Hand-over after our visit to a maker of axle and gearbox housings. They want a large-payload, six-axis robot arm, bolted to the floor, to unload machine tools and set the housings into fixtures. Lifting them by hoist holds up the line. Similar enquiries suggest 300 arms a year.

What they need:
- **Load:** 210 kg with gripper, its centre of mass up to 200 mm ahead of the tool face, anywhere in front of the robot. The gripper travels back over the top empty.
- **Reach:** 2.68 m from the base's turning axis to the wrist centre.
- **Movement:** stations stand all round, so no dead sector. The hand tilts at least 110° either way from straight, and the tool turns a full turn each way.
- **Pace:** at least 100°/s on the three arm axes and 150°/s on the three wrist axes. Three shifts, about two million cycles a year.
- **Accuracy:** back to a taught point within ±0.3 mm.
- **Access:** the front metre of the arm, hand straight, must pass a round machine opening of 400 mm.
- **Tools:** their grippers fit ISO 9409-1-160-6-M10.
- **Floor:** the base with its connectors stays within 1,000 × 900 mm. The whole arm weighs at most 1,400 kg and is moved by a fork truck with tines of 120 × 50 mm.
- **Power failure:** every axis must hold its load.
- **Surroundings:** indoors, with coolant mist and swarf; IP54.
- **Services:** our separate 400 V control cabinet stands nearby. Its cables and one 6 bar air line arrive at the base; the air is needed near the forearm.
- **Cost:** at most €22,000 to build, without the cabinet. They compared three offers while we sat there, so this matters.

They will not accept a lower load at full stretch. That is where the fixtures stand.

**Design reasoning**

**1. What 210 kg does at full stretch**

The load weighs 2,060 N. I size for its centre 240 mm from the flange, 40 mm beyond the request.

- J1 to J2 is 350 mm and the lower arm 1,120. The forearm is 1,200 long and offset by 275, so in a level line they span 350 + 1,120 + √(1,200² + 275²) = 2,701 mm. J2's travel ends 80° forward, where 350 + 1,120 × sin 80° + 1,231 = 2,684 mm remain. A lower arm of 1,100 would leave 2,664, 16 mm too few.
- At J5 the load asks 2,060 × (0.262 + 0.240) = 1,034 N m; with the hand's own weight, about 1,090.
- At J2, arm and load together ask an estimated 12,550 N m.

**2. A shoulder that needs help**

A 35 N m motor through 205.75:1 gives J2 35 × 205.75 × 0.8 = 5,760 N m, and its reducer is rated at 4,900. Alone they fall far short of 12,550.

- A drive 2.5 times larger costs money and mass on every arm.
- A counterweight 0.5 m behind J2, to take 9,120 N m, would weigh 9,120 / (9.81 × 0.5) = 1,860 kg, more than the whole robot may.
- A spring balancer takes the 9,120 N m and leaves 3,430 at full stretch. The worst forward pose leaves an estimated 4,830. I choose this.

The balancer swings on trunnions at the back of the turret and pulls a pin 228 mm from J2 with 21 to 42 kN.

**3. Three springs in one barrel**

A single spring within Ø234, at the same stress and 76 N/mm, needs 31 mm wire and 14 active coils. That is 434 mm of wire where about 350 mm remains at full stroke. Three nested springs of 25, 19 and 14.5 mm wire fit, 31 mm short of solid. The inner two would buckle, so a greased acetal sleeve stands between them.

**4. An arm held from one side**

A forked arm needs a second bearing at each joint. The cycloidal reducers already contain preloaded main bearings, so the lower arm hangs on their output faces, with J2's motor on the far side. Twelve M16 screws hold each hub: 12 × 130 kN × 0.12 × 0.1 m = 18.7 kN m by friction, against a drive peak of 12.25. An emergency stop at five times the rating would bring 24.5, so what the brakes of J2 and J3 can cause must be worked out, and screws added if it passes 18.7.

**5. A wrist that passes a 400 mm opening**

A J5 motor across the wrist would add 222 mm to a hand already 264 mm wide. Three wrist motors out there would also add 34 kg × 9.81 × 1.2 m = 400 N m at J3. They therefore sit at the back of the elbow's gearbox and drive through three concentric shafts of Ø55, Ø34 and Ø15.

The forearm tube stands still, which gives hoses fixed bosses, and J4 turns at its front. Its Ø160 section with 8 mm wall sees 2,060 N × 1.36 m / 138,000 mm³ = 20 MPa from the load.

The motor pinions have 35, 41 and 47 teeth, against wheels of 67, 61 and 55. Each pinion can thus slide past the wheels behind its own, by 2 mm at the tightest. J5 is driven by a bevel pair. J6 crosses J5 through two mitre pairs and three spur gears.

**6. Cables through a waist that turns past 180°**

A motor on J1's axis would block the cables. It stands beside the axis and drives a hollow reducer through 26:104 teeth, 142:1 in all. A tube of 70 mm bore carries the harness. A fixed stop dog could not pass its own post to give 370° of travel, so the dog slides along a pin.

**7. What each axis asks and gets**

| Axis | Asked, N m | Reducer or axis rating, N m | Motor, continuous, N m |
|---|---|---|---|
| J1 | acceleration only | 3,136; peak 7,840 | 35 × 142.4 × 0.8 = 3,990 |
| J2 | 4,830 | 4,900 | 5,760 |
| J3 | 5,360 | 4,900 | 5,760 |
| J4 | 1,090 | 1,100 | 11.5 × 155.1 × 0.8 = 1,430 |
| J5 | 1,090 | 1,100 | 11.5 × 120.5 × 0.8 = 1,110 |
| J6 | load's sideways offset | 784, or 0.38 m of offset | 11.5 × 94.8 × 0.8 = 870 |

At J1 I estimate 3,750 kg m² at full stretch. The peak then gives 2.1 rad/s², so 123°/s takes at least a second.

**8. Spending €22,000 where it counts**

- **Structure:** twelve ductile-iron sand castings. At 300 a year patterns pay, while weldments would need many plates, jigs and stress relief. Aluminium has under half the stiffness at the same wall. The castings get 1.3° draft, cores for their hollows and 3 mm of stock on machined faces.
- **Gears:** case-hardened 16MnCr5, hobbed or milled, with flanks barrel-finished instead of ground. The waist pair's 0.35 mm backlash becomes 0.35 / 130 / 35.61 × 2,680 = 0.2 mm at the wrist, a third of the ±0.3 mm band.
- **Long shafts:** 42CrMo4, the hollow ones from drawn tube, so nobody bores a metre of steel.
- **Drives:** one motor type for J1 to J3 and one for J4 to J6; J2 and J3 share a reducer type.

**Making list**
- Sand-cast, machined, painted: base, turret, lower arm, elbow, forearm, roll housing, roll drum, wrist body, fork, gear case, balancer barrel, rod eye.
- Turned and ground as needed: pins, cable tube, rod guide, covers, tool flange. The balancer rod is ground and chromed.
- Coiled: three springs.
- Laser-cut, some bent: brackets, covers, connector panel.
- Bought: motors with brakes and encoders, reducers, bearings, seals, buffers, screws, connectors, cable.

**Harness**
- Six power cables, six encoder cables, an earth lead and an air hose enter through a sealed frame in the base.
- J1 twists a free length of 700 mm by 185°, or 264° a metre; the cable is a torsion type for 360°.
- Sleeved saddles grip the loops at J2 and J3. The air ends at the elbow. No cable crosses J4, J5 or J6, so gripper hoses run outside.

**Assembly and service**
1. Bolt the waist drive into the turret, set the turret on the base, and add cable tube and motor.
2. Fit J2's drive. Close the balancer in a guarded press and hang it on its trunnions.
3. Bolt on the lower arm while a jack holds the rod out for the crank pin.
4. Add the elbow with J3's drive.
5. Build forearm and wrist on a bench, with the wheels keyed on in view. Lead this unit into the elbow by its 20 mm spigot, then add the wrist motors.
6. Fit harness and covers, fill the gear rooms through their plugs, and zero each axis with a gauge in reamed holes.

The connector panel draws out by 150 mm, and the battery is changed from outside.

**Check against the hand-over note**
- **Load in front:** not yet sure. With the centre at 200 mm, J3 asks about 5,280 N m of its motor's 5,760 and J5 1,010 of 1,110, too close for estimated masses. J3 is also 8% over its reducer's life rating. That is acceptable as a passing pose, but missed if the forearm stays level and loaded all cycle. Theirs returns with the gripper alone. If that is half the weight, J3 then asks 5,280 − 1,030 × 1.66 = 3,570 N m, and the mean that counts for life is ((5,280^(10/3) + 3,570^(10/3)) / 2)^0.3 = 4,610 N m, 6% inside the rating. What accelerations add, and the hours that the reducer then lasts in three shifts, must still be worked out for their cycle; if they fall short, J3 needs a larger one.
- **Reach:** met, 2,684 mm with the lower arm at its stop, 10° above level. The 20 mm that it has over 1,100 are paid for at J2: with an estimated 600 kg from the elbow on, it asks up to 4,710 + 600 × 9.81 × 0.02 = 4,830 N m of its reducer's 4,900, which must be checked with weighed parts.
- **Movement:** met; J1 ±185°, J5 ±125°, J6 ±360°.
- **Pace:** the motors' top speeds allow 112°/s or more on the arm and 172°/s or more on the wrist. Toward each end of its travel, J1's speed limit holds it under 100°/s: over the last 75 × 70 / 93 = 56°, if the limit falls evenly. The loaded arm loses little by it, since stopping at the end from 123°/s takes 2.15² / (2 × 2.1) = 1.1 rad, or 63°, anyway. It still misses the pace there, so they must be asked, or the stop must bear more speed. Holding them under full load is to be tested, since J2 can then ask 4,830 N m × 2.0 rad/s / 0.8 = 12.1 kW of a 5.5 kW motor for a moment. First its torque curve must show, at the 3,430 rpm of 100°/s, 29 N m for J2 and 32 N m for J3, which has the same motor, or the axis that falls short needs a stronger one. Two million cycles a year is to be tested too: the springs reach 735 MPa, or 860 with Wahl's factor, and their fatigue life is unproved and must be calculated first.
- **Accuracy:** not shown. The reducers' lost motion and the other axes' backlash must be added to J1's 0.2 mm, then the arm tested.
- **Opening:** met; the hand sweeps at most Ø337, which leaves gripper hoses 31 mm all round.
- **Tool face:** met, six M10 on Ø160.
- **Floor space:** met, about 852 × 782 mm with sockets and air nipple, which leaves 148 mm for the plugs.
- **Mass:** estimated at 1,260 kg; even a tenth more passes. To be weighed.
- **Fork truck:** met, pockets 132 × 76 mm.
- **Power failure:** met. The brakes hold 72 × 205.75 = 14.8 kN m at J2 and J3, and 20 × 120.5 = 2.4 kN m at J5, with 3.1 at J4 and 1.9 at J6, each over twice what the load asks. J1 carries no weight.
- **IP54:** to be tested.
- **Services:** met; cables and air enter at the base's rear, and the air leaves at the elbow.
- **Cost:** not costed; quotes for drives and castings are needed before release. Shared drives, unground flanks, drawn tube and castings serve it.

One trade-off and one danger remain. Leaning back overhead, J2 holds 210 kg only with its centre at the flange, or 180 kg at 240 mm. J1's buffers absorb the loaded arm at about 30% speed; a harder crash bends the dog and its pin, which are then replaced. Full speed brings ½ × 3,750 × 2.15² = 8.7 kJ, which at the 65 kN that the post bears would take 134 mm of buffer travel, where the 5° past half a turn give 24, and bent parts may let the arm through. The cabinet must therefore still get a safety-rated speed limit that falls toward both ends of J1, to 30°/s at the stop, a quarter of full speed. Slowing the loaded arm that far at 2.1 rad/s² takes (2.15² − 0.52²) / (2 × 2.1) = 1.04 rad, or 59°, so the limit begins to fall 75° before each end. The stop must still be crashed at 30°/s with 210 kg.

These hold up the release: the loads on J2, J3 and J5, to be checked with weighed parts, J3's mean load over their cycle, the hub screws and motors of J2 and J3, the springs' life, accuracy, IP54, J1's pace and crash test, and cost.

design.py (build123d, millimetres) builds the pieces and their assembly, and ends with product, the parts list, where each made piece names the folder of its shop programs. Its other words: bodies: what moves as one, the first standing still; joins: how the copies of a body hold; joints: a tree, each at 0 in the pose drawn; holds_by: the pair that keeps a setting, or hand, or load; stops: copies that meet at the end of a range; loops: pins that close a linkage; couples: gears, screws, belts and cables; followers: pushed along until they touch; springs: their two ends; cables: drawn only; order: each copy with the way it comes from, and how far; show: about six seconds of the product at work; stands: false if it is held, hung or bolted down; mounted: what a wall, door or bench holds; pushed: stays until it is moved on; carries: the load of its use; yearly: how many are made in a year; spec: the ratings, loads, sizes and flows of such a product; drives: what moves each axis; tools: tool points with their payload. Part 1 of 5:

FILE: design.py
"""Six-axis handling robot: 210 kg payload, 2.68 m reach, spring balancer, shaft-driven in-line wrist."""

import math
from dataclasses import dataclass, replace
from functools import cache

from build123d import *


# ---------------------------------------------------------------- axes and pose
J2_X, J2_Z = 350, 607
ARM_LENGTH, ELBOW_OFFSET, FOREARM_LENGTH, HAND_LENGTH = 1120, 275, 1200, 262
ARM_LEAN, FOREARM_RISE = 30, 18.6  # back from upright; above level

# ---------------------------------------------------------------- shop sizes
STOCK = 3  # on machined faces of castings
DRAFT = math.tan(math.radians(1.3))
PLAY, TIGHT = 0.04, 0.02  # off the shaft for a slip fit; onto it for a press fit
SPIGOT_PLAY, SNUG = 0.12, 0.012  # off a large milled spigot; onto the seat of a small bearing
WIDE = SPIGOT_PLAY - PLAY  # onto a large milled bore that takes a bought unit
SLIDE = 0.02  # onto the bore of a bearing: one ring is pressed, the other slides, so no fitting force passes the balls
SHIM = 0.5  # behind each bevel gear, chosen at assembly to set backlash and contact
EDGE, LEAD_IN, NOSE = 0.5, 0.8, 1.5
CAST_EDGE = 2  # what the cutter leaves of the chamfer that is cast round an open machined face
BLIND_LEAD = 2  # on teeth and seats that meet out of sight
SHEET, COVER_SHEET, CHEEK_SHEET, BEND_R, BEND_K = 3.04, 1.9, 4.76, 4, 0.43
PITCH = {3: 0.5, 4: 0.7, 5: 0.8, 6: 1, 8: 1.25, 10: 1.5, 12: 1.75, 16: 2, 20: 2.5, 24: 3}
TAP_DRILL = {3: 2.5, 4: 3.3, 5: 4.2, 6: 5, 8: 6.8, 10: 8.5, 12: 10.2, 16: 14, 20: 17.5, 24: 21}
CLEARANCE = {3: 3.4, 4: 4.5, 5: 5.5, 6: 6.6, 8: 9, 10: 11, 12: 13.5, 16: 17.5, 20: 22}
HEAD = {3: 5.5, 4: 7, 5: 8.5, 6: 10, 8: 13, 10: 16, 12: 18, 16: 24, 20: 30}
HEX_KEY = {3: 2.5, 4: 3, 5: 4, 6: 5, 8: 6, 10: 8, 12: 10, 16: 14, 20: 17}
KEYS = {15: (5, 5, 3), 22: (6, 6, 3.5), 35: (10, 8, 5)}  # DIN 6885-1: shaft: width, height, depth in the shaft
KEYS |= {34: (8, 5, 3), 55: (8, 5, 3)}  # the thin-walled tubes take the low key of DIN 6885-3

# ---------------------------------------------------------------- base
FOOT_X, FOOT_Y, FOOT_CORNER, FOOT_T, FOOT_RELIEF = 412, 391, 92, 30, 4
CONE_FOOT, CONE_TOP, CONE_Z = (406, 485), (298, 430), 187  # half axes
BASE_WALL = 12
NECK_R, NECK_Z, COLLAR_R, COLLAR_Z = 230, 262, 248, 200
WELL_R, WELL_UNDER, WELL_FLOOR = 208, 97, 135
FORK_Y, FORK_Z, FORK_W, FORK_H = 313, 133, 132, 76  # forklift pockets
BOX_HALF, BOX_X, BOX_Z, BOX_SLOPE = 165, -366, 108, 26  # connector face
PANEL_L, PANEL_H, PANEL_CORNER, GASKET_T, PANEL_GAP = 310, 150, 6, 6, 4  # spacers keep the foam squeezed by a third
BOX_DEPTH, BOX_FLOOR = 95, 10  # the closed box behind the panel
LEAK_X, LEAK_Z = 312, 152  # plug of the well's leak check
DRAIN_ANGLE, DRAIN_Z, DRAIN_R, DRAIN_MOUTH = 147, 112, 56, 360  # from the bottom of the J1 reducer
POST_X, POST_TOP, POST_L, POST_T = -278, 270, 58, 40  # ends J1's travel
OVERRUN = 6  # degrees past half a turn, where J1 meets its stop; the post's flanks are skewed by as much

# ---------------------------------------------------------------- turret
SKIRT_R, SKIRT_Z, DECK_UNDER, DECK_Z, DISH_Z, RING_Z = 229, 265, 288, 352, 334, 344
HOUSING_R, HOUSING_HALF, RIM_R, RIM_W = 188, 85, 172, 119
WAIST_MOTOR_Z, MOTOR_W = 375, -35  # motor faces
WAIST_MODULE, WAIST_PINION, WAIST_WHEEL = 2.5, 26, 104
WAIST_GEAR_Z, WAIST_FACE, WAIST_BEARING_Z = 280, 20, 305
WAIST_CENTRES = WAIST_MODULE * (WAIST_PINION + WAIST_WHEEL) / 2
TUBE_D, TUBE_BORE, TUBE_TOP = 80, 70, 348  # cable tube
DOG_X, DOG_Y, DOG_TIP, DOG_BAR = 274, 48, 210, (25, 30)  # J1's stop dog slides, so that the turret passes 180 degrees; it stays where it was pushed
DOG_Z, DOG_HEAD, DOG_PIN, DOG_TRAVEL = 298, (40, 60, 40), 25, 114

# ---------------------------------------------------------------- balancer, along its axis from the trunnions
TRUNNION_X, TRUNNION_Y, TRUNNION_Z = -416, -105, 595
EAR_IN, EAR_OUT, EAR_R, CAP_D, CAP_T = 143, 177, 58, 108, 10
BARREL_R, BARREL_REAR, BARREL_FRONT, BLOCK_HALF, LUG_AT, FOOT_AT = 131, -288, 374, 133, 182, -68
BARREL_BORE, SPRING_SEAT, PLATE_AT, ROD_REAR = 240, 352, -251, -237
TRUNNION_D, JOURNAL_D, BOSS_AT, JOURNAL_L = 70, 60, 141, 15
ROD_D, ROD_FRONT, EYE_R, EYE_T = 50, 418, 52, 36
EYE_BEARING, STUD_D, STUD_L = (40, 80, 28), 24, 80
CRANK_R, CRANK_ANGLE = 228, 80  # the rod's pin behind the lower arm
# Together 76 N/mm, and 21 to 42 kN over J2's range; the middle one is coiled left-handed. At full stroke they see 735 MPa in shear
# (860 with Wahl's factor), and are 31 mm from solid. Outside, wire, active coils, free length, both steps
SPRINGS = {"Outer": (234, 25, 11, 920, 0, 0), "Middle": (178, 19, 14.5, 915, 5, -5), "Inner": (128, 14.5, 18.5, 810, 17, -5)}
# The outer spring is stable. The other two would buckle, so a greased sleeve on the pull plate stands between them and guides both
SLEEVE_D, SLEEVE_BORE, SLEEVE_L, SPRING_PILOT = 138, 132, 335, 97
SLEEVE_PLAY = 2  # the bore stays as extruded, and four radial pins centre it

# ---------------------------------------------------------------- lower arm: x from J2 to J3, y to its back, z outward
ARM_INNER, ARM_FLOOR, ARM_WALL, PAD_TOP = 125, 200, 10, 290
SHOULDER_HUB_R, ELBOW_HUB_R, CROWN_R = 182, 165, 900
ARM_BACK = [(130, 193), (250, 208), (400, 232), (550, 241), (720, 230), (870, 202), (1000, 178)]
ARM_FRONT = [(970, -92), (870, -43), (720, -15), (560, -9), (420, -17), (300, -44), (200, -92)]
ARM_CROWN = [(-260, 0, 226), (0, 10, 258), (275, 75, 276), (550, 110, 281), (845, 80, 276), (1120, 5, 262), (1350, 0, 241)]  # x, ridge y, ridge z
SHOULDER_RECESS = [(-152, 5), (-114, 110), (-20, 165), (60, 175), (140, 174), (205, 148), (243, 82), (228, 2), (170, -70), (90, -131), (-10, -154), (-110, -108)]
ELBOW_RECESS = [(1266, 2), (1221, 103), (1120, 144), (1040, 147), (978, 132), (940, 87), (934, 28), (963, -42), (1028, -106), (1120, -143), (1223, -100)]
ARM_HOLLOW = (174, 989)
ARM_PADS = [(333, 89, 96), (842, 85, 82)]  # x, y, angle
ARM_RELIEF, RELIEF_R, RELIEF_TOP = (312, 333), 130, 226  # in its back, for the balancer at the end of J2's travel
ARM_WINDOWS = [(470, 135), (720, 125)]  # harness, on the inner face

# ---------------------------------------------------------------- elbow and forearm: along the forearm from J3
ELBOW_R, ELBOW_NEAR, ELBOW_FAR, ELBOW_FAR_R = 178, 100, -105, 136
GEARBOX_REAR, GEARBOX_FRONT, GEARBOX_TOP, GEARBOX_SIDE = 82, 215, 140, 139
GEAR_ROOM = (110, 205)
SPUR_MODULE, SPUR_FACE, MOTOR_CENTRES = 2, 16, 102
SHAFT_WHEEL = {4: 67, 5: 61, 6: 55}  # teeth: stepped, so that each pinion passes the wheels behind its own by 2 mm or more
MOTOR_PINION = {axis: 2 * MOTOR_CENTRES // SPUR_MODULE - teeth for axis, teeth in SHAFT_WHEEL.items()}
MOTOR_ANGLE, MOTOR_TURN = {4: -126, 5: -45, 6: 45}, {4: -90, 5: -90, 6: 180}  # about the forearm; about their own axes
WHEEL_AT = {4: 160, 5: 134, 6: 114}
SHAFTS = {4: (55, 42.9, 180, 907), 5: (34, 22.2, 150, 1142), 6: (15, 0, 99, 1179)}  # diameter, bore, from, to
FOREARM_REAR, FOREARM_FLANGE, FOREARM_FRONT = 238, 259, 840
FOREARM_FLANGE_R, FOREARM_R, FLARE_R, FOREARM_WALL = 137, 80, 119, 8
FOREARM_SPIGOT, FLARE_SPIGOT, NECK_SPIGOT = 170, 180, 150
FOREARM_NOSE = FOREARM_REAR - 20  # its spigot is 7 mm into the elbow when the wheels' rear bearing reaches its seat
ROLL_HOUSING_FRONT, DRUM_REAR, DRUM_FRONT, DRUM_R = 887, 904, 980, 110

# ---------------------------------------------------------------- wrist: from the wrist centre
NECK_REAR, NECK_FLANGE, WRIST_NECK_R, NECK_FLAT = DRUM_FRONT - FOREARM_LENGTH, -203, 73, 63
WRIST_R, WRIST_CORE_R, WRIST_STEP, WRIST_NEAR, WRIST_FAR = 111, 78, 26, 99, -74
CHEEK_R, CHEEK_IN, CHEEK_OUT, CHEEK_RECESS = 92, 103, 141, 149
CASE_R, CASE_IN, CASE_FLOOR, CASE_OUT, CASE_END = 82, -76, -93, -118, 162
CASE_SEAL, CASE_COLLAR = (60, 85, 8), 99  # between gear case and wrist body
J4_SEAL, J5_SEAL, J6_SEAL = (55, 80, 8), (34, 45, 7), (15, 26, 7)  # on the three long shafts
HAND_R, FLANGE_R, FLANGE_BACK = 98, 100, 230
CHEEK_GEAR, IDLER_GEAR, CHEEK_GEAR_AT = 27, 36, -112
IDLER_X = SPUR_MODULE * (CHEEK_GEAR + IDLER_GEAR) / 2
CROSS_X = 2 * IDLER_X
LARGE_MITRE, SMALL_MITRE = (4, 18, 12), (3, 16, 9)
MITRE_HUB = 29  # left soft; 4.4 mm over its keyway, where the press fit makes 210 MPa
MITRE_BACK, BEVEL_BACK, CROSS_BEARING, NECK_BEARINGS = -40, -62, -89, (-56, -135)


# ================================================================ frames
def at(z):
    return Pos(0, 0, z)


def under(z):
    return Pos(0, 0, z) * Rot(180, 0, 0)


def spin(angle):
    return Rot(0, 0, angle)


def polar(r, angle, about=(0, 0)):
    return (about[0] + r * math.cos(math.radians(angle)), about[1] + r * math.sin(math.radians(angle)))


def ring(d, count, start=0):
    return [polar(d / 2, start + 360 * k / count) for k in range(count)]


def grid(x, y, about=(0, 0)):
    return [(about[0] + i * x / 2, about[1] + k * y / 2) for i, k in ((-1, -1), (1, -1), (1, 1), (-1, 1))]


HERE, CENTRE = Location(), [(0, 0)]
SIDE = Plane.XZ.location  # z toward the lower arm's side
ALONG = Plane.YZ.location  # z along a link
TUBE = Pos(0, ELBOW_OFFSET) * ALONG  # the forearm's axis in the elbow
SHOULDER = Pos(J2_X, 0, J2_Z) * SIDE
ARM = SHOULDER * spin(90 + ARM_LEAN)
ELBOW = ARM * Pos(ARM_LENGTH, 0) * spin(FOREARM_RISE - 90 - ARM_LEAN)
FORE = ELBOW * TUBE
WRIST = ELBOW * Pos(FOREARM_LENGTH, ELBOW_OFFSET)
HAND = WRIST * ALONG
CRANK = Pos(*polar(CRANK_R, CRANK_ANGLE))
TRUNNION = Pos(TRUNNION_X, TRUNNION_Y, TRUNNION_Z) * SIDE
PULL = (ARM * CRANK * at(-TRUNNION_Y)).position - TRUNNION.position
BALANCER = Plane(TRUNNION.position, x_dir=(0, 1, 0), z_dir=PULL).location  # y up
EYE = BALANCER * at(PULL.length) * Rot(0, -90, 0)  # x along the rod, z along the pin
EYE_LENGTH = PULL.length - ROD_FRONT
PANEL = Pos(BOX_X, 0, BOX_Z) * Rot(0, BOX_SLOPE - 90, 0)  # x up the slope, z outward
MOTOR_AT = {axis: Pos(*polar(MOTOR_CENTRES, angle)) for axis, angle in MOTOR_ANGLE.items()}


# ================================================================ features
def outline(*corners):
    """A polygon; a third number rounds that corner."""
    with BuildSketch() as sketch:
        Polygon(*[c[:2] for c in corners], align=None)
        for x, y, radius in [c for c in corners if len(c) == 3]:
            fillet(sketch.vertices().sort_by_distance((x, y, 0))[0], radius)
    return sketch.sketch


def disc(d, *centres):
    with BuildSketch() as sketch:
        with Locations(*(centres or CENTRE)):
            Circle(d / 2)
    return sketch.sketch


def oblong(length, width, radius=0, centre=(0, 0), angle=0):
    with BuildSketch() as sketch:
        with Locations(centre):
            if radius == width / 2:
                SlotOverall(length, width, rotation=angle)
            elif radius:
                RectangleRounded(length, width, radius, rotation=angle)
            else:
                Rectangle(length, width, rotation=angle)
    return sketch.sketch


def hexagon(flats):
    return outline(*ring(flats / math.cos(math.pi / 6), 6))


def loop(points, inset=0):
    """A smooth closed curve through points, drawn in toward their middle by inset."""
    middle = sum((Vector(p) for p in points), Vector()) / len(points)
    with BuildSketch() as sketch:
        with BuildLine():
            Spline(*[Vector(p) + (middle - Vector(p)).normalized() * inset for p in points], periodic=True)
        make_face()
    return sketch.sketch


def pierced(sketch, *windows):
    with BuildSketch() as flat:
        add(sketch)
        for window in windows:
            add(window, mode=Mode.SUBTRACT)
    return flat.sketch


def prism(sketch, z0, z1, frame=HERE, mode=Mode.ADD):
    extrude(frame * at(min(z0, z1)) * sketch, abs(z1 - z0), dir=Plane(frame).z_dir, mode=mode)


def pocket(sketch, z0, z1, frame=HERE):
    prism(sketch, z0, z1, frame, Mode.SUBTRACT)


def blend(sections, frame=HERE, mode=Mode.ADD, ruled=True):
    """A loft through (z, sketch) sections."""
    loft([frame * at(z) * sketch for z, sketch in sections], ruled=ruled, mode=mode)


def turn(section, frame=HERE, mode=Mode.ADD):
    """A sketch of radius and height, revolved about the frame's z."""
    revolve(frame * SIDE * section, Axis.Z.located(frame), mode=mode)


def broken(profile, size=EDGE):
    """A (radius, z) profile, run anticlockwise, with its square outside corners chamfered."""
    points = []
    for before, corner, after in zip([profile[-1], *profile], profile, [*profile[1:], profile[0]]):
        a, b = Vector(corner) - Vector(before), Vector(after) - Vector(corner)
        if corner[0] and abs(a.dot(b)) < 1e-6 and a.cross(b).Z > 0 and min(a.length, b.length) > 3.2 * size:
            points += [(p.X, p.Y) for p in (Vector(corner) - a.normalized() * size, Vector(corner) + b.normalized() * size)]
        else:
            points.append(corner)
    return points


def stepped(start, outside, inside=(), edge=EDGE):
    """A turned profile from z = start: outside and inside are (diameter, up to z) steps."""
    def run(steps):
        heights = [start, *(z for _, z in steps)]
        return [(d / 2, z) for (d, top), foot in zip(steps, heights) for z in (foot, top)]

    out, bore = run(outside), run(inside or [(0, outside[-1][1])])
    return broken([bore[0], *out, *bore[:0:-1]], edge)


def nosed(start, steps, bore=0, nose=NOSE):
    """Ground bar or tube in (diameter, up to z) steps, with a nose at each end that leads it into bores and seals."""
    heights = [start + nose, *(z for _, z in steps[:-1]), steps[-1][1] - nose]
    outside = [(d / 2, z) for (d, _), *ends in zip(steps, heights, heights[1:]) for z in ends]
    end = steps[-1][1]
    return [(bore / 2, start), (outside[0][0] - nose, start), *outside, (outside[-1][0] - nose, end), (bore / 2, end)]


def spun(profile, *holes):
    with BuildPart() as part:
        turn(outline(*profile))
        drill(holes)
    return part.part


def mouth(frame, start, end):
    """The frame at the mouth of a cut from start to end, with z pointing out of it."""
    return frame * (at(start) if end < start else under(start))


@dataclass
class Holes:
    """Like holes from start to end along the frame's z."""

    frame: Location
    points: list
    d: float
    start: float
    end: float
    tap: int = 0
    thread: float = 0  # depth of the thread
    bore: tuple = ()  # counterbore: diameter, depth
    sink: float = 0  # diameter of a 90 degree countersink
    reamed: bool = False

    @property
    def depth(self):
        return abs(self.end - self.start)

    @property
    def mouths(self):
        return [mouth(self.frame * Pos(*p), self.start, self.end) for p in self.points]

    @property
    def threads(self):
        return [{"male": False, "d": self.tap, "pitch": PITCH[self.tap], "from": m.position, "to": (m * at(-self.thread)).position} for m in self.mouths if self.tap]

    @property
    def chamfered(self):
        return replace(self, sink=max(self.d, self.tap, *self.bore[:1]) + 2 * EDGE)

    def within(self, frame):
        return replace(self, frame=frame * self.frame)

    def room(self):
        r, wide = self.d / 2, (self.tap, self.thread) if self.tap else self.bore
        top = [(wide[0] / 2, 0), (wide[0] / 2, -wide[1]), (r, -wide[1])] if wide else [(r, 0)]
        if self.sink:
            top[:1] = [(self.sink / 2, 0), (top[0][0], top[0][0] - self.sink / 2)]
        with BuildPart() as room:
            turn(outline((0, 0), *top, (r, -self.depth), (0, -self.depth - r / math.tan(math.radians(59)))))
        return room.part.solid()


def drill(groups):
    rooms = [room.moved(place) for holes in groups for room in [holes.room()] for place in holes.mouths]
    if rooms:
        add(rooms, mode=Mode.SUBTRACT)


def tapped(frame, points, size, start, end, drilled=None):
    """Thread from start to end; the drill goes 2.5 pitches further, or to drilled."""
    beyond = end + math.copysign(2.5 * PITCH[size], end - start)
    return Holes(frame, points, TAP_DRILL[size], start, beyond if drilled is None else drilled, size, abs(end - start))


def partly_through(holes, end, chosen):
    """The chosen holes are drilled right through, for the fixture's studs; the rest stay blind."""
    return [replace(holes, points=list(filter(chosen, holes.points)), end=end), replace(holes, points=[p for p in holes.points if not chosen(p)])]


@dataclass
class Bolts:
    """Like screws along the frame's z: their heads bear at head, the tapped piece begins at joint, a counterbore opens at sunk."""

    frame: Location
    points: list
    size: int
    length: int
    head: float
    joint: float
    sunk: float = None
    standard: str = "ISO4762"

    @property
    def way(self):
        return math.copysign(1, self.joint - self.head)

    @property
    def places(self):
        return [mouth(self.frame * Pos(*p), self.head, self.joint) for p in self.points]

    @property
    def tapped(self):
        return tapped(self.frame, self.points, self.size, self.joint, self.head + self.way * (self.length + 1.6 * PITCH[self.size]))

    @property
    def clear(self):
        holes = Holes(self.frame, self.points, CLEARANCE[self.size], self.head, self.joint + self.way / 2)
        if self.sunk is not None:
            return replace(holes, start=self.sunk, bore=(HEAD[self.size] + (1 if self.size < 10 else 2), abs(self.sunk - self.head)))
        return replace(holes, sink=2.24 * self.size) if self.standard == "ISO10642" else holes

    def within(self, frame):
        return replace(self, frame=frame * self.frame)


@dataclass
class Seat:
    """A bore or face machined from start to end along the frame's z: round, or (length, width, corner radius)."""

    frame: Location
    size: object
    start: float
    end: float
    spigot: float = 0  # what stays standing in its middle
    core: float = None  # how far the cored hole goes past its floor; None where it isn't cored
    lead: bool = False
    chamfer: float = LEAD_IN

    @property
    def depth(self):
        return abs(self.end - self.start)

    @property
    def mouth(self):
        return mouth(self.frame, self.start, self.end)

    def room(self):
        with BuildPart() as room:
            if isinstance(self.size, tuple):
                prism(oblong(*self.size), -self.depth, 0, self.mouth)
            else:
                r, s = self.size / 2, self.spigot / 2
                rim = [(r, -self.chamfer), (r + self.chamfer, 0)] if self.lead and not s else [(r, 0)]
                nose = [(s - self.chamfer, 0), (s, -self.chamfer)] if self.lead and s else [(s, 0)]
                turn(outline((s, -self.depth), (r, -self.depth), *rim, *nose), self.mouth)
        return room.part.solid()


def facing(frame, size, level, way=1):
    """Takes the stock off a face that looks along way."""
    return Seat(frame, size, level + way * (STOCK + 1), level)


def boring(frame, d, start, end, core=-STOCK, lead=True):
    return Seat(frame, d, start, end, core=core, lead=lead)


def ring_step(frame, bore, level, way=1):
    """At the mouth of a bore, in a face that looks along way: it squeezes an O-ring of 2 mm cord by a fifth."""
    return Seat(frame, bore + 5, level, level - 1.6 * way)


def core(seats):
    """The cored holes of a casting, with stock left for its seats."""
    add([Solid.make_cylinder(s.size / 2 - STOCK, s.depth + s.core + STOCK + 2, Plane(s.mouth * under(STOCK + 2))) for s in seats if s.core is not None], mode=Mode.SUBTRACT)


def machined(casting, seats, holes):
    with BuildPart() as chips:
        for seat in seats:
            add(seat.room())
    with BuildPart() as part:
        add(casting)
        add(chips.solids(), mode=Mode.SUBTRACT)
        drill(holes)
    return part.part


def plug_hole(frame, start, drilled):
    """A lubricant passage, shut by an M12 plug with thread sealant."""
    return tapped(frame, CENTRE, 12, start, start + math.copysign(15, drilled - start), drilled)


def dowel_hole(frame, d, way):
    """For half of a dowel, three diameters long, that crosses the frame's plane."""
    return Holes(frame, CENTRE, d, 0, way * (1.5 * d + 1), reamed=True)


def dowel_slot(frame, d):
    """For the dowel of a bought reducer. It points at the pilot, which alone centres the link; its H8 flanks clock it"""
    return Seat(frame, (d + 2, d, d / 2), 0, 1.5 * d + 1)


def gauge_hole(frame, start, depth):
    """A gauge with two pins, set in one such hole of each link, fixes the joint's zero."""
    return Holes(frame, CENTRE, 6, start, start - depth, reamed=True)


def edges_at(part, axis, level):
    """The edges that lie wholly at that level."""
    return [e for e in part.edges() if all(abs(axis.direction.dot(e @ t) - level) < 0.01 for t in (0, 0.3, 0.7))]


# ================================================================ bought drives
@dataclass(frozen=True)
class Reducer:
    """A two-stage cycloidal reducer with its own main bearings; z runs from its back to its output face."""

    flange: float
    pilot: float
    carrier: float
    bore: float
    seat: float
    flange_top: float
    case_top: float
    output: float
    case_circle: tuple  # diameter, count, size, length
    output_circle: tuple
    web: float  # of the link, under the output screws' heads
    dowel_angle: float = 0

    @property
    def case_bolts(self):
        d, count, size, length = self.case_circle
        sunk = size < 10
        return Bolts(HERE, ring(d, count, 180 / count), size, length, self.flange_top - size * sunk, self.seat, self.flange_top if sunk else None)

    def output_bolts(self, sunk=None):
        d, count, size, length = self.output_circle
        return Bolts(HERE, ring(d, count, 180 / count), size, length, self.output + self.web, self.output, sunk)

    @property
    def dowel(self):
        return spin(self.dowel_angle) * Pos(self.output_circle[0] / 2 + 2, 0, self.output)

    @property
    def face_ring(self):
        """Bore of the O-ring in the output face."""
        return self.output_circle[0] - 2 * self.output_circle[2] - 8

    def seats(self, frame, rim, core=6):
        """Room for the flange, a step for the O-ring and the pilot bore."""
        return [boring(frame, self.flange + 3, rim, self.seat, lead=False), boring(frame, self.pilot + WIDE, self.seat, -1, core, False), ring_step(frame, self.pilot, self.seat)]

    def carrier_seat(self, frame, depth):
        return boring(frame, self.carrier + WIDE, self.output - depth, self.output)


@dataclass(frozen=True)
class Motor:
    """An AC servo motor with brake and absolute encoder; its flange lies at z = 0, its shaft points up."""

    square: float
    flange: float
    spigot: float
    circle: float
    screw: tuple  # size, length
    shaft: float
    shaft_end: float
    length: float
    shoulder: float = 8

    @property
    def bolts(self):
        return Bolts(HERE, ring(self.circle, 4, 45), *self.screw, -self.flange, 0)

    @property
    def sockets(self):
        """Power and brake, then encoder."""
        return [Pos(self.square / 2 + 6, 0, -0.62 * self.length) * ALONG, Pos(0.33 * self.square + 10, 0, 18 - self.length) * ALONG]

    @property
    def end_hole(self):
        return tapped(HERE, CENTRE, 8, self.shaft_end, self.shaft_end - 24)


# Flange diameters, ratios and ratings are of the RV classes; pilots, lengths and bolt circles are as ordered for this robot
WAIST_REDUCER = Reducer(440, 374, 300, 132, 12, 42, 130, 150, (404, 16, 16, 55), (240, 12, 16, 55), 30)
ARM_REDUCER = Reducer(325, 280, 252, 58, 40, 75, 115, 137, (305, 16, 12, 55), (200, 12, 16, 65), 40)
# By friction alone the wrist's output screws pass an emergency stop of five times the rated torque: 6,900 N m at J4 and J5, 4,200 at J6
ROLL_REDUCER = Reducer(221, 186, 168, 70, 14, 34, 55, 64, (204, 16, 8, 55), (120, 14, 12, 35), 14)
BEND_REDUCER = replace(ROLL_REDUCER, seat=22, flange_top=46, case_top=54, case_circle=(204, 16, 8, 30), dowel_angle=180)
HAND_REDUCER = Reducer(190, 156, 144, 70, 14, 34, 55, 64, (173, 16, 8, 25), (124, 12, 10, 30), 14)
MAIN_MOTOR = Motor(180, 18, 114.3, 200, (12, 35), 35, 79, 290)
WRIST_MOTOR = Motor(130, 12, 110, 145, (8, 25), 22, 48, 222)

DRIVE_1 = under(277)  # in the turret and the base
DRIVE_2 = at(3)  # on J2 and on J3
DRIVE_4 = at(853)  # along the forearm
DRIVE_5 = at(44)  # in the wrist
DRIVE_6 = at(173)  # along the hand
WAIST_MOTOR = Pos(0, WAIST_CENTRES) * under(WAIST_MOTOR_Z) * spin(-90)
ARM_MOTOR = at(MOTOR_W) * spin(180)
WRIST_MOTORS = {axis: MOTOR_AT[axis] * at(GEARBOX_REAR) * spin(angle) for axis, angle in MOTOR_TURN.items()}


# ================================================================ sheet metal
@dataclass
class Folded:
    """A blank, and its bends across x as (x, angle)."""

    corners: list
    bends: list = ()
    windows: list = ()  # length, width, radius, centre
    t: float = SHEET

    def allowance(self, angle):
        return math.radians(abs(angle)) * (BEND_R + BEND_K * self.t)

    def pivot(self, angle):
        return self.t + BEND_R if angle > 0 else -BEND_R

    def leg(self, number):
        """Where the blank lies after that many bends."""
        frame = HERE
        for x, angle in self.bends[:number]:
            half, z = self.allowance(angle) / 2, self.pivot(angle)
            frame = frame * Pos(x - half, 0, z) * Rot(0, -angle, 0) * Pos(-x - half, 0, -z)
        return frame

    def strip(self, start=-500, end=500):
        with BuildSketch() as flat:
            add(outline(*self.corners))
            for window in self.windows:
                add(oblong(*window), mode=Mode.SUBTRACT)
            add(oblong(end - start, 1000, centre=((start + end) / 2, 0)), mode=Mode.INTERSECT)
        return flat.sketch


def folded(sheet, holes):
    limits = [-500, *(x + side * sheet.allowance(angle) / 2 for x, angle in sheet.bends for side in (-1, 1)), 500]
    with BuildPart() as part:
        for k in range(len(sheet.bends) + 1):
            prism(sheet.strip(*limits[2 * k : 2 * k + 2]), 0, sheet.t, sheet.leg(k))
        for k, (_, angle) in enumerate(sheet.bends):
            start = limits[2 * k + 1]
            zone = sheet.strip(start, limits[2 * k + 2]).bounding_box()
            section = sheet.leg(k) * ALONG * at(start) * oblong(zone.size.Y, sheet.t, centre=(zone.center().Y, sheet.t / 2))
            revolve(section, Axis((start, 0, sheet.pivot(angle)), (0, -angle, 0)).located(sheet.leg(k)), abs(angle))
        drill(holes)
    return part.part


SADDLE_T, SADDLE_W, CLINCH_D = 2.5, 18, 6.4
SADDLES = {"Hose saddle": (22, 12), "Arm saddle": (22, 22), "Harness saddle": (27, 27)}  # inside radius, height of its centre
BUNDLES = {"Arm saddle": 36, "Harness saddle": 48}  # bore of the rubber sleeve in which it grips the harness


def saddle_bolts(kind="Hose saddle"):
    return Bolts(HERE, ring(2 * SADDLES[kind][0] + 22, 2, 90), 5, 8, SADDLE_T, 0)


# Saddles that hold the harness at both ends of its loops at J2 and J3
ARM_SADDLES = [Pos(x, y) * spin(angle) * under(ARM_INNER) for x, y, angle in ((345, 100, 0), (842, 135, 30))]
ON_RIM = Plane((0, 0, 0), x_dir=(0, -1, 0), z_dir=(1, 0, 0)).location
SHOULDER_SADDLE = SHOULDER * spin(165) * Pos(HOUSING_R + 3, 0, -30) * ON_RIM
ELBOW_SADDLE = spin(195) * Pos(ELBOW_R + 6, 0, 48) * ON_RIM

# Hose bracket on the turret's side
SIDE_BRACKET = Folded([(-205, -44, 8), (205, -44, 8), (205, 44, 8), (-205, 44, 8)], [(-158, -50), (-124, -35), (-77, 35), (77, 45), (127, -45)])
SIDE_PAD = Pos(-141, TRUNNION_Y - EAR_OUT - 3, 349) * SIDE
SIDE_BRACKET_AT = SIDE_PAD * SIDE_BRACKET.leg(3).inverse()
SIDE_BOLTS = Bolts(HERE, grid(113, 30), 6, 12, SHEET, 0, standard="ISO7380")
SIDE_SADDLES = [Pos(-188, 0, SHEET), SIDE_BRACKET.leg(5) * Pos(168, 0, SHEET)]

# Harness bracket beside the cable tube
TUBE_BRACKET = Folded([(150, 17, 4), (83, 17), (83, -42, 4), (10, -42, 4), (10, 85), (-40, 85, 4), (-40, 130, 4), (150, 130, 4)], [(0, 90)], [(16, 13, 2, (68, -5)), (6, 5, 2, (22, -22))])
TUBE_BRACKET_AT = Pos(0, -42, DECK_Z) * spin(-90)
TUBE_BRACKET_BOLTS = Bolts(HERE, [(-26, 96), (-26, 119)], 6, 12, SHEET, 0, standard="ISO7380")
TUBE_SADDLE = TUBE_BRACKET.leg(1) * Pos(70, 4, SHEET)

# Hose brackets on both sides of the elbow
TOP_BRACKET = Folded([(-18, -7, 4), (-18, 212, 4), (140, 212, 4), (140, 111, 4), (35, 111, 3), (35, 91, 3), (70, 91, 4), (70, -7, 4)], [(75, 90)], [(26, 9, 4.5, (48, 72))])
TOP_BRACKET_AT = Plane((120, ELBOW_OFFSET + 48, GEARBOX_SIDE + 2 + SHEET), x_dir=(0, 1, 0), z_dir=(0, 0, -1)).location
TOP_BOLTS = Bolts(HERE, grid(51, 51, (25.5, 25.5)), 6, 12, 0, SHEET, standard="ISO7380")
TOP_SADDLE = TOP_BRACKET.leg(1) * Pos(100, 170) * under(0)
FAR_BRACKET = Folded([(-64, -41, 4), (166, -41, 4), (166, 41, 4), (-64, 41, 4)], [(-22, 90), (106, 60)])
FAR_PAD = Pos(125, ELBOW_OFFSET - 40) * under(-152)
FAR_BRACKET_AT = FAR_PAD * FAR_BRACKET.leg(1).inverse()
AIR_OUTLET = Pos(-46, 0, SHEET)
FAR_BOLTS = Bolts(HERE, grid(51, 51, (25.5, 0)), 6, 12, SHEET, 0, standard="ISO7380")
FAR_SADDLE = FAR_BRACKET.leg(2) * Pos(148, 0) * under(0)

# Saddle brackets at both mouths of the lower arm; they are left free, and the harness passes the arm's inner face
MOUTH_BRACKET = Folded([(-12, -46, 4), (62, -46, 4), (62, 46, 4), (-12, 46, 4)], [(16, -35), (34, 35)])
MOUTHS = [Pos(163, 48, ARM_FLOOR + COVER_SHEET) * spin(4), Pos(999, 46, ARM_FLOOR + COVER_SHEET) * spin(174)]
MOUTH_BOLTS = Bolts(HERE, ring(32, 2, 90), 6, 16, SHEET, -COVER_SHEET, standard="ISO7380")
MOUTH_SADDLE = MOUTH_BRACKET.leg(2) * Pos(50, 0, SHEET)
PLATE_SADDLE = Pos(28, 0, SHEET)
COVER_BOLTS = [Bolts(HERE, points, 6, 12, ARM_FLOOR + COVER_SHEET, ARM_FLOOR, standard="ISO7380") for points in ([(-5, -132), (70, -118)], [(1102, -123), (1155, -119)])]

# ================================================================ bolted joints between the links
TUBE_BOLTS = Bolts(HERE, ring(104, 4, 45), 6, 20, WELL_UNDER - 8, WELL_UNDER)
PANEL_BOLTS = Bolts(HERE, grid(PANEL_H - 18, PANEL_L - 20) + ring(PANEL_H - 18, 2), 6, 16, PANEL_GAP + SHEET, 0, standard="ISO7380")
CENTRE_GEAR_BOLTS = Bolts(HERE, ring(145, 8), 8, 25, WAIST_GEAR_Z + 11, WAIST_GEAR_Z, WAIST_GEAR_Z + WAIST_FACE)
FOREARM_BOLTS = Bolts(HERE, ring(246, 16), 10, 40, FOREARM_FLANGE, FOREARM_REAR, standard="ISO10642")
FOREARM_DOWEL = Pos(100, 0, FOREARM_REAR)
FLARE_BOLTS = replace(ROLL_REDUCER.case_bolts, joint=FOREARM_FRONT - DRIVE_4.position.Z).within(DRIVE_4)  # through reducer and roll housing
FLARE_DOWEL = Pos(106, 0, FOREARM_FRONT)
NECK_BOLTS = Bolts(HERE, ring(192, 16, 11.25), 8, 30, NECK_FLANGE, NECK_REAR, standard="ISO10642")
NECK_DOWEL = Pos(86, 0, NECK_REAR)
CASE_BOLTS = Bolts(HERE, grid(26, 90, (134, 0)), 8, 45, CASE_OUT + 10, CASE_IN, CASE_OUT)
CHEEK_BOLTS = Bolts(HERE, [(x, side * y) for x, y in ((-62, 34), (0, 71), (64, 66), (108, 62), (153, 30)) for side in (-1, 1)], 4, 12, CASE_OUT - CHEEK_SHEET, CASE_OUT, standard="ISO10642")
CROSS_BOLTS = Bolts(HERE, ring(45, 3, 60), 4, 8, CROSS_BEARING - SHEET, CROSS_BEARING, standard="ISO7380")
GUIDE_BOLTS = Bolts(HERE, ring(120, 6), 8, 25, BARREL_FRONT, BARREL_FRONT - 12, standard="ISO10642")
WIPER_BOLTS = Bolts(HERE, ring(68, 6, 30), 4, 12, BARREL_FRONT + 4, BARREL_FRONT, standard="ISO10642")
REAR_BOLTS = Bolts(HERE, ring(251, 12, 15), 5, 20, BARREL_REAR - 9, BARREL_REAR, BARREL_REAR - 15)
SERVICE_BOLTS = Bolts(HERE, ring(108, 4, 45), 6, 12, BARREL_REAR - 15 - SHEET, BARREL_REAR - 15, standard="ISO7380")

# Earth screws in the connector box and on the lower arm, each on a serrated washer in a spot face that is left bare
EARTH_BOLT, SPOT_D, SPOT_DEPTH = Bolts(HERE, CENTRE, 6, 12, 0.7, 0), 24, 2
BASE_EARTH, ARM_EARTH = Pos(-360, -119, 52), Pos(430, 45) * under(ARM_INNER + SPOT_DEPTH)
BASE_SPOT, ARM_SPOT = (Seat(place, SPOT_D, SPOT_DEPTH + STOCK, 0) for place in (BASE_EARTH, ARM_EARTH))

# The harness leaves the connector box through a split frame, whose rubber inserts seal and grip each lead. The frame hangs on the panel by four pillars
# and only lies against the box's floor on a gasket, so both draw out together by 150 mm, and a bow of harness under the base follows
ENTRY_Y, ENTRY_T, ENTRY_SIZE, PILLAR_L, ENTRY_GASKET_T = 57, 12, (102, 144, 10), 80, 10
ENTRY_AT = at(PANEL_GAP - PILLAR_L - ENTRY_T)
ENTRY_BOLTS = Bolts(HERE, grid(86, 128, (0, ENTRY_Y)), 5, 16, 5.5, ENTRY_T, 0)
PILLAR_BOLTS = Bolts(HERE, ENTRY_BOLTS.points, 5, 12, PANEL_GAP + SHEET, PANEL_GAP)
SOCKET_Y = (34, 90)  # signal, power
ENTRY_WAYS = [[(x, y + row) for row in (-8.5, 8.5) for x in (24, 0, -24)] for y in SOCKET_Y[::-1]]  # power, encoders
ENTRY_AIR, ENTRY_EARTH = (-24, 11), (24, 11)

# End of J1's travel: a buffer on the base's post pushes the dog along its pin to the end of its slot, and is then squeezed square-on.
# The drive's peak presses with 29 kN. At half its height the buffer has taken 0.7 kJ, the loaded arm at 30 % speed, with 65 kN and 250 MPa in the post;
# a harder crash bends dog and pin, which are changed with the buffer
DOG_AT = Pos(DOG_X, DOG_Y, DOG_Z)
DOG_WAY = Pos(DOG_X, 0, DOG_Z) * Rot(-90, 0, 0)  # z along the pin
DOG_UNDER, DOG_END, DOG_LUG = DOG_Z - DOG_HEAD[2] / 2, DOG_TRAVEL + DOG_HEAD[1] / 2, 24
DOG_SLOT = Seat(Pos(DOG_X, 0), (DOG_HEAD[0] + 22, 2 * DOG_END, 10), DOG_UNDER, DOG_UNDER + DOG_HEAD[2] + 0.4)  # milled; its roof keeps the dog upright
DOG_HOLE = Holes(DOG_WAY, CENTRE, DOG_PIN, DOG_END + DOG_LUG, -DOG_END - 20, reamed=True)
WAIST_BUFFER, BUFFER_FOOT, BUFFER_FACE = (56, 44, 52), 3, 5
POST_BUFFERS = [Pos(POST_X, 0, CONE_Z) * spin(side * (90 + OVERRUN)) * Pos(POST_T / 2, 0) * Rot(0, -math.degrees(math.atan(DRAFT)), 0) * at(POST_TOP - CONE_Z - WAIST_BUFFER[1] / 2 - 2) * ALONG for side in (1, -1)]
POST_BOLTS = Bolts(HERE, ring(36, 2), 6, 12, BUFFER_FOOT, 0, WAIST_BUFFER[2])

# Ends of J2's travel: the arm's buffer meets the turret's lug, and the rod's eye the turret's buffer
BUFFER_BOLTS = Bolts(HERE, [(6, 6)], 8, 30, 16, 0, 25)
ARM_BUFFER_AT = spin(-19.5) * Pos(216, 19.5) * under(ARM_INNER)
STOP_BLOCK, STOP_BLOCK_AT = (60, 40, 25), ARM_BUFFER_AT * Pos(6, -40.5)  # backs the arm's buffer
STOP_BOLTS = Bolts(HERE, ring(32, 2), 12, 45, STOP_BLOCK[2], 0)
BACK_BUFFER, BACK_BUFFER_AT = (36, 22), Pos(239, TRUNNION_Y, 418) * Rot(0, -55, 0)
BACK_BUFFER_HOLE = tapped(BACK_BUFFER_AT, CENTRE, 8, 0, -12)


# ================================================================ base
BASE_SEATS = [
    *[facing(Pos(*corner), (230, 330, 10), 0, -1) for corner in grid(640, 494)],
    facing(HERE, 290, WELL_UNDER, -1),
    boring(HERE, TUBE_D, WELL_UNDER, WELL_FLOOR, 1, False),
    ring_step(HERE, TUBE_D, WELL_UNDER, -1),
    facing(HERE, 2 * NECK_R + 10, NECK_Z),
    boring(HERE, WAIST_REDUCER.flange + 4, NECK_Z, NECK_Z - 46),
    WAIST_REDUCER.carrier_seat(DRIVE_1, 8),
    dowel_slot(DRIVE_1 * WAIST_REDUCER.dowel, 10),
    BASE_SPOT,
]
DRAIN = at(DRAIN_Z) * spin(DRAIN_ANGLE) * ALONG
BASE_PLUGS = [plug_hole(at(LEAK_Z) * ALONG, LEAK_X, 190)]  # leak check of the dry well
DRAIN_HOLE = tapped(DRAIN, CENTRE, 20, DRAIN_MOUTH, DRAIN_MOUTH - 18, 160)
WAIST_GAUGE = spin(112.5) * ALONG
BASE_HOLES = [
    Holes(HERE, grid(600, 736) + grid(772, 480) + [(355, -278)], 22, FOOT_T + 1, -4, sink=25),  # M20 anchors
    Holes(HERE, grid(720, 648), 16, FOOT_T + 1, -4, sink=19, reamed=True),  # dowels to the foundation
    replace(WAIST_REDUCER.output_bolts().clear, end=WAIST_REDUCER.output - STOCK - 1).within(DRIVE_1),
    TUBE_BOLTS.tapped,
    PANEL_BOLTS.tapped.within(PANEL),
    *[POST_BOLTS.tapped.within(place) for place in POST_BUFFERS],
    EARTH_BOLT.tapped.within(BASE_EARTH),
    *BASE_PLUGS,
    DRAIN_HOLE,
    Holes(DRAIN, CENTRE, 12, DRAIN_HOLE.end + 1, DRAIN_R - 6),
    Holes(HERE, [polar(DRAIN_R, DRAIN_ANGLE)], 10, DRIVE_1.position.Z - WAIST_REDUCER.output, DRAIN_Z),
    gauge_hole(at(COLLAR_Z + 8) * WAIST_GAUGE, NECK_R, 10),
]


def base_cone(inset, z0, z1):
    """Sections of the base's oval cone."""
    sections = []
    for z in (z0, z1):
        with BuildSketch() as oval:
            Ellipse(*[foot + (top - foot) * (z - FOOT_T) / (CONE_Z - FOOT_T) - inset for foot, top in zip(CONE_FOOT, CONE_TOP)])
        sections.append((z, oval.sketch))
    return sections


def connector_box(inset, z0, z1):
    sections = []
    for z in (z0, z1):
        rear = BOX_X + (z - BOX_Z) * math.tan(math.radians(BOX_SLOPE)) + inset
        sections.append((z, oblong(-rear - 150, 2 * (BOX_HALF - inset + (CONE_Z - z) * DRAFT), 8, ((rear - 150) / 2, 0))))
    return sections


def post_section(z):
    inset, skew = (z - CONE_Z) * DRAFT, math.radians(OVERRUN)
    return outline(*[(POST_X + x, side * (POST_T / 2 - inset + x * math.sin(skew)) / math.cos(skew), 3) for x, side in grid(POST_L - 2 * inset, 2)])


def entry_window():
    return oblong(72, 108, 8, (0, ENTRY_Y))


def panel_opening():
    return oblong(PANEL_H - 42, PANEL_L - 42, 10)


def drafted(d, z0, z1, frame=HERE, edge=0):
    """A round boss, d across at z0, that tapers toward z1."""
    rim = (d / 2 - abs(z1 - z0) * DRAFT, z1)
    turn(outline((0, z0), (d / 2, z0), (*rim, edge) if edge else rim, (0, z1)), frame)

@cache
def base_skin():
    def foot(inset):
        x, y, c = FOOT_X - inset, FOOT_Y + 6 - inset, FOOT_CORNER + 6
        return outline((x, c - y, 25), (x, y - c, 25), (x - c, y, 90), (c - x, y, 90), (-x, y - c, 25), (-x, c - y, 25), (c - x, -y, 90), (x - c, -y, 90))

    with BuildPart() as part:
        blend(base_cone(0, FOOT_T - 1, CONE_Z))
        prism(disc(4 * FOOT_X), -STOCK, FOOT_T)
        fillet(part.edges(Select.NEW), 8)
        blend(connector_box(0, FOOT_T - 1, CONE_Z))
        blend([(-STOCK, foot(STOCK + CAST_EDGE)), (CAST_EDGE, foot(0)), (195, foot(5))], mode=Mode.INTERSECT)
        sole, side = FOOT_Y - CAST_EDGE - 5, FOOT_Y - 200 * DRAFT
        prism(outline((-FOOT_Y, CAST_EDGE), (-sole, -5), (sole, -5), (FOOT_Y, CAST_EDGE), (side, 195), (-side, 195)), -500, 500, ALONG, Mode.INTERSECT)
        slopes = [e for e in part.edges() if abs(e.center().Y) > side and 2 * FOOT_T < e.center().Z < CONE_Z - FOOT_T]
        fillet(edges_at(part, Axis.Z, CONE_Z) + slopes, 6)
        turn(outline((0, CONE_Z - 5), (COLLAR_R + 1, CONE_Z - 5), (COLLAR_R, COLLAR_Z, 5), (NECK_R + 10, COLLAR_Z), (NECK_R + 9, COLLAR_Z - 4), (NECK_R, COLLAR_Z - 4, 3), (NECK_R - 1.5, NECK_Z + STOCK), (0, NECK_Z + STOCK)))
        blend([(z, post_section(z)) for z in (CONE_Z - 5, POST_TOP)])
        for side in (1, -1):  # blends the connector box into the foot
            prism(outline(*[(side * (BOX_HALF + y), FOOT_T + z, *r) for y, z, *r in ((-5, -2), (20, -2), (5, 1.5, 7), (1, 16))][::side]), -396, -340, ALONG)
    return part.part


@cache
def base_hollow():
    """The room under the base, between the well, the forklift tunnels and the ribs"""
    roof = CONE_Z - BASE_WALL
    with BuildPart() as room:
        blend(base_cone(40, -6, 0)[:1] + base_cone(BASE_WALL + 2, FOOT_T, roof))
        blend(connector_box(30, -6, 0)[:1] + connector_box(BASE_WALL, FOOT_T, roof))
        prism(oblong(1000, 2 * (FOOT_Y - BASE_WALL - 3)), -10, roof + 1, mode=Mode.INTERSECT)
        for side in (-1, 1):
            pocket(oblong(FORK_W + 40, FORK_H + 40, 14, (side * (FORK_Y + 11), FORK_Z + 11)), -500, 500, ALONG)
        turn(outline((0, WELL_UNDER - STOCK), (138, WELL_UNDER - STOCK), (146, WELL_UNDER + 10), (WELL_R + BASE_WALL, WELL_UNDER + 10, 14), (WELL_R + BASE_WALL + 2, CONE_Z), (0, CONE_Z)), mode=Mode.SUBTRACT)
        for angle in (35, 90, 145, -35, -90, -145):
            pocket(outline((150, 112), (260, 40), (500, 40), (500, CONE_Z), (150, CONE_Z)), -7, 7, spin(angle) * SIDE)
    return room.part


@cache
def base_casting():
    with BuildPart() as part:
        add(base_skin())
        add(base_hollow(), mode=Mode.SUBTRACT)
        prism(disc(32), 140, DRAIN_MOUTH + 4, DRAIN)
        prism(oblong(22, 46, 8, (0, LEAK_Z + 11)), WELL_R + 5, 296, ALONG)  # carries the well's leak check
        blend([(126, oblong(50, 48, 5, (309, 0))), (178, oblong(14, 48, 5, (291, 0)))])
        pocket(Pos(0, LEAK_Z) * spin(90) * cheek_outline(15, (26, 4)), LEAK_X, 360, ALONG)
        pocket(disc(28), DRAIN_MOUTH, DRAIN_MOUTH + 50, DRAIN)
        pocket(oblong(46, 8, 4, (-398, -278)), FOOT_T - 3, FOOT_T + 1)
        turn(outline((0, WELL_FLOOR), (WELL_R - 1, WELL_FLOOR, 8), (WELL_R + 1, NECK_Z + 5), (0, NECK_Z + 5)), mode=Mode.SUBTRACT)
        for side in (-1, 1):
            pocket(oblong(FORK_W, FORK_H, 5, (side * FORK_Y, FORK_Z)), -500, 500, ALONG)
        for length, width in ((450, 900), (900, 200)):
            pocket(oblong(length, width), -5, FOOT_RELIEF)
        prism(oblong(PANEL_H, PANEL_L + 8), -20, -5, PANEL)  # keeps the panel's screw holes blind
        prism(oblong(PANEL_H - 26, PANEL_L - 26, 18), -BOX_DEPTH - BOX_FLOOR, -10, PANEL)
        prism(oblong(16, 220, 6, (POST_X, 0)), 126, CONE_Z - 4)  # backs the post
        pocket(panel_opening(), -BOX_DEPTH, 5, PANEL)
        pocket(entry_window(), -BOX_DEPTH - BOX_FLOOR - 1, 1 - BOX_DEPTH, PANEL)
        drafted(SPOT_D + 10, -21, SPOT_DEPTH, BASE_EARTH)
        core(BASE_SEATS)
    return part.part


def make_base():
    return machined(base_casting(), BASE_SEATS, BASE_HOLES)


# ================================================================ turret
DECK_TOP = [(239, -260), (100, -282), (-50, -283), (-195, -262), (-262, -185), (-262, -40), (-215, 105), (-110, 235), (20, 268), (190, 205), (360, 100), (410, -10), (398, -125), (338, -208)]
DECK_FOOT = [(150, -175), (65, -208), (-35, -214), (-128, -178), (-180, -126), (-216, -32), (-192, 96), (-95, 200), (16, 222), (150, 168), (240, 70), (262, -5), (255, -78), (214, -135)]
DECK_KEEL = [(-300, 340), (-10, 340, 150), (130, 310, 400), (335, 302, 90), (412, DECK_Z - 9)]  # its edge's underside, from the side
SHOULDER_WALL = [(205, 335), (205, J2_Z), polar(HOUSING_R - 6, -12, (J2_X, J2_Z)), (492, 440, 250), (400, 346, 200), (335, 298), (240, 298)]


def motor_seats(frame):
    """For a main motor on a reducer's axis, with the lip seal of its input gear."""
    return [facing(frame, (183, 183, 33), MOTOR_W, -1), boring(frame, MAIN_MOTOR.spigot + WIDE / 2, MOTOR_W, MOTOR_W + 6), boring(frame, 80, MOTOR_W + 6, MOTOR_W + 18, 6)]


def reducer_plugs(frame):
    """Fill, level and drain."""
    return [plug_hole(frame * Pos(polar(104, angle)), MOTOR_W - STOCK, 0) for angle in (90, 0, -90)]


WAIST_SEAL_Z = 330
TURRET_SEATS = [
    facing(HERE, 2 * SKIRT_R + 10, SKIRT_Z, -1),
    *WAIST_REDUCER.seats(DRIVE_1, 0, 1)[1:],
    boring(HERE, 125 + SLIDE, WAIST_BEARING_Z - 1, WAIST_BEARING_Z + 13),
    boring(HERE, 110, WAIST_BEARING_Z + 13, WAIST_SEAL_Z, 6),
    facing(Pos(0, WAIST_CENTRES + 8), (196, 212, 10), WAIST_MOTOR_Z),
    boring(WAIST_MOTOR, MAIN_MOTOR.spigot, 0, 6, 1),
    facing(SHOULDER, 2 * RIM_R + 10, RIM_W),
    *ARM_REDUCER.seats(SHOULDER * DRIVE_2, RIM_W - 2),
    *motor_seats(SHOULDER),
    *[seat for side in (1, -1) for seat in (facing(TRUNNION, CAP_D + 12, side * (EAR_OUT + 1), side), boring(TRUNNION, TRUNNION_D, side * (EAR_OUT + 1), side * (EAR_IN - 1), 1))],
    facing(SIDE_PAD, (170, 80, 10), 0),
    DOG_SLOT,
]
WAIST_PLUGS = [(-128, 100), (-128, -100)]  # fill and vent; the drain is in the base
TURRET_PLUGS = [*[plug_hole(Pos(p), DECK_Z + 2, 275) for p in WAIST_PLUGS], *reducer_plugs(SHOULDER)]
WAIST_MOTOR_HOLES = partly_through(MAIN_MOTOR.bolts.tapped.within(WAIST_MOTOR), WAIST_MOTOR_Z - DECK_UNDER, lambda p: (WAIST_MOTOR * Pos(p)).position.Y > WAIST_CENTRES)
LIFTING_EYE = (372, 825)
SHOULDER_GAUGE, ELBOW_GAUGE = Pos(165, 128), Pos(-198, 0)  # in the upright arm from J2, and from J3 with the forearm square
EAR_MIDDLE = (EAR_IN + EAR_OUT) / 2
TRUNNION_LOCKS = tapped(TRUNNION * spin(200) * ALONG, ring(2 * EAR_MIDDLE, 2, 90), 8, EAR_R, TRUNNION_D / 2 - 3)
TURRET_HOLES = [
    WAIST_REDUCER.case_bolts.tapped.within(DRIVE_1),
    *WAIST_MOTOR_HOLES,
    ARM_REDUCER.case_bolts.tapped.within(SHOULDER * DRIVE_2),
    MAIN_MOTOR.bolts.tapped.within(SHOULDER * ARM_MOTOR),
    SIDE_BOLTS.tapped.within(SIDE_PAD),
    TUBE_BRACKET_BOLTS.tapped.within(TUBE_BRACKET_AT),
    saddle_bolts().tapped.within(SHOULDER_SADDLE),
    Holes(SIDE, [LIFTING_EYE], 17, HOUSING_HALF, HOUSING_HALF - 24),
    TRUNNION_LOCKS,
    DOG_HOLE,
    BACK_BUFFER_HOLE,
    gauge_hole(at(SKIRT_Z + 11) * WAIST_GAUGE, SKIRT_R, 12),
    gauge_hole(SHOULDER * spin(90) * SHOULDER_GAUGE, 76, 26),
    *TURRET_PLUGS,
]


def ear(toe):
    """A support of the balancer, seen from the side; its ridge runs out along toe."""
    centre = (TRUNNION_X, TRUNNION_Z)
    top, chin = polar(EAR_R, 72, centre), polar(EAR_R, 226, centre)
    with BuildSketch() as sketch:
        with BuildLine():
            ThreePointArc(top, polar(EAR_R, 150, centre), chin)
            Polyline(chin, (-262, 382), (-240, 326), (-160, 326), (toe[-1][0], toe[-1][1] - 3), toe[-1])
            Spline(top, (-320, 614), (-235, 554), *toe)
        make_face()
    return sketch.sketch
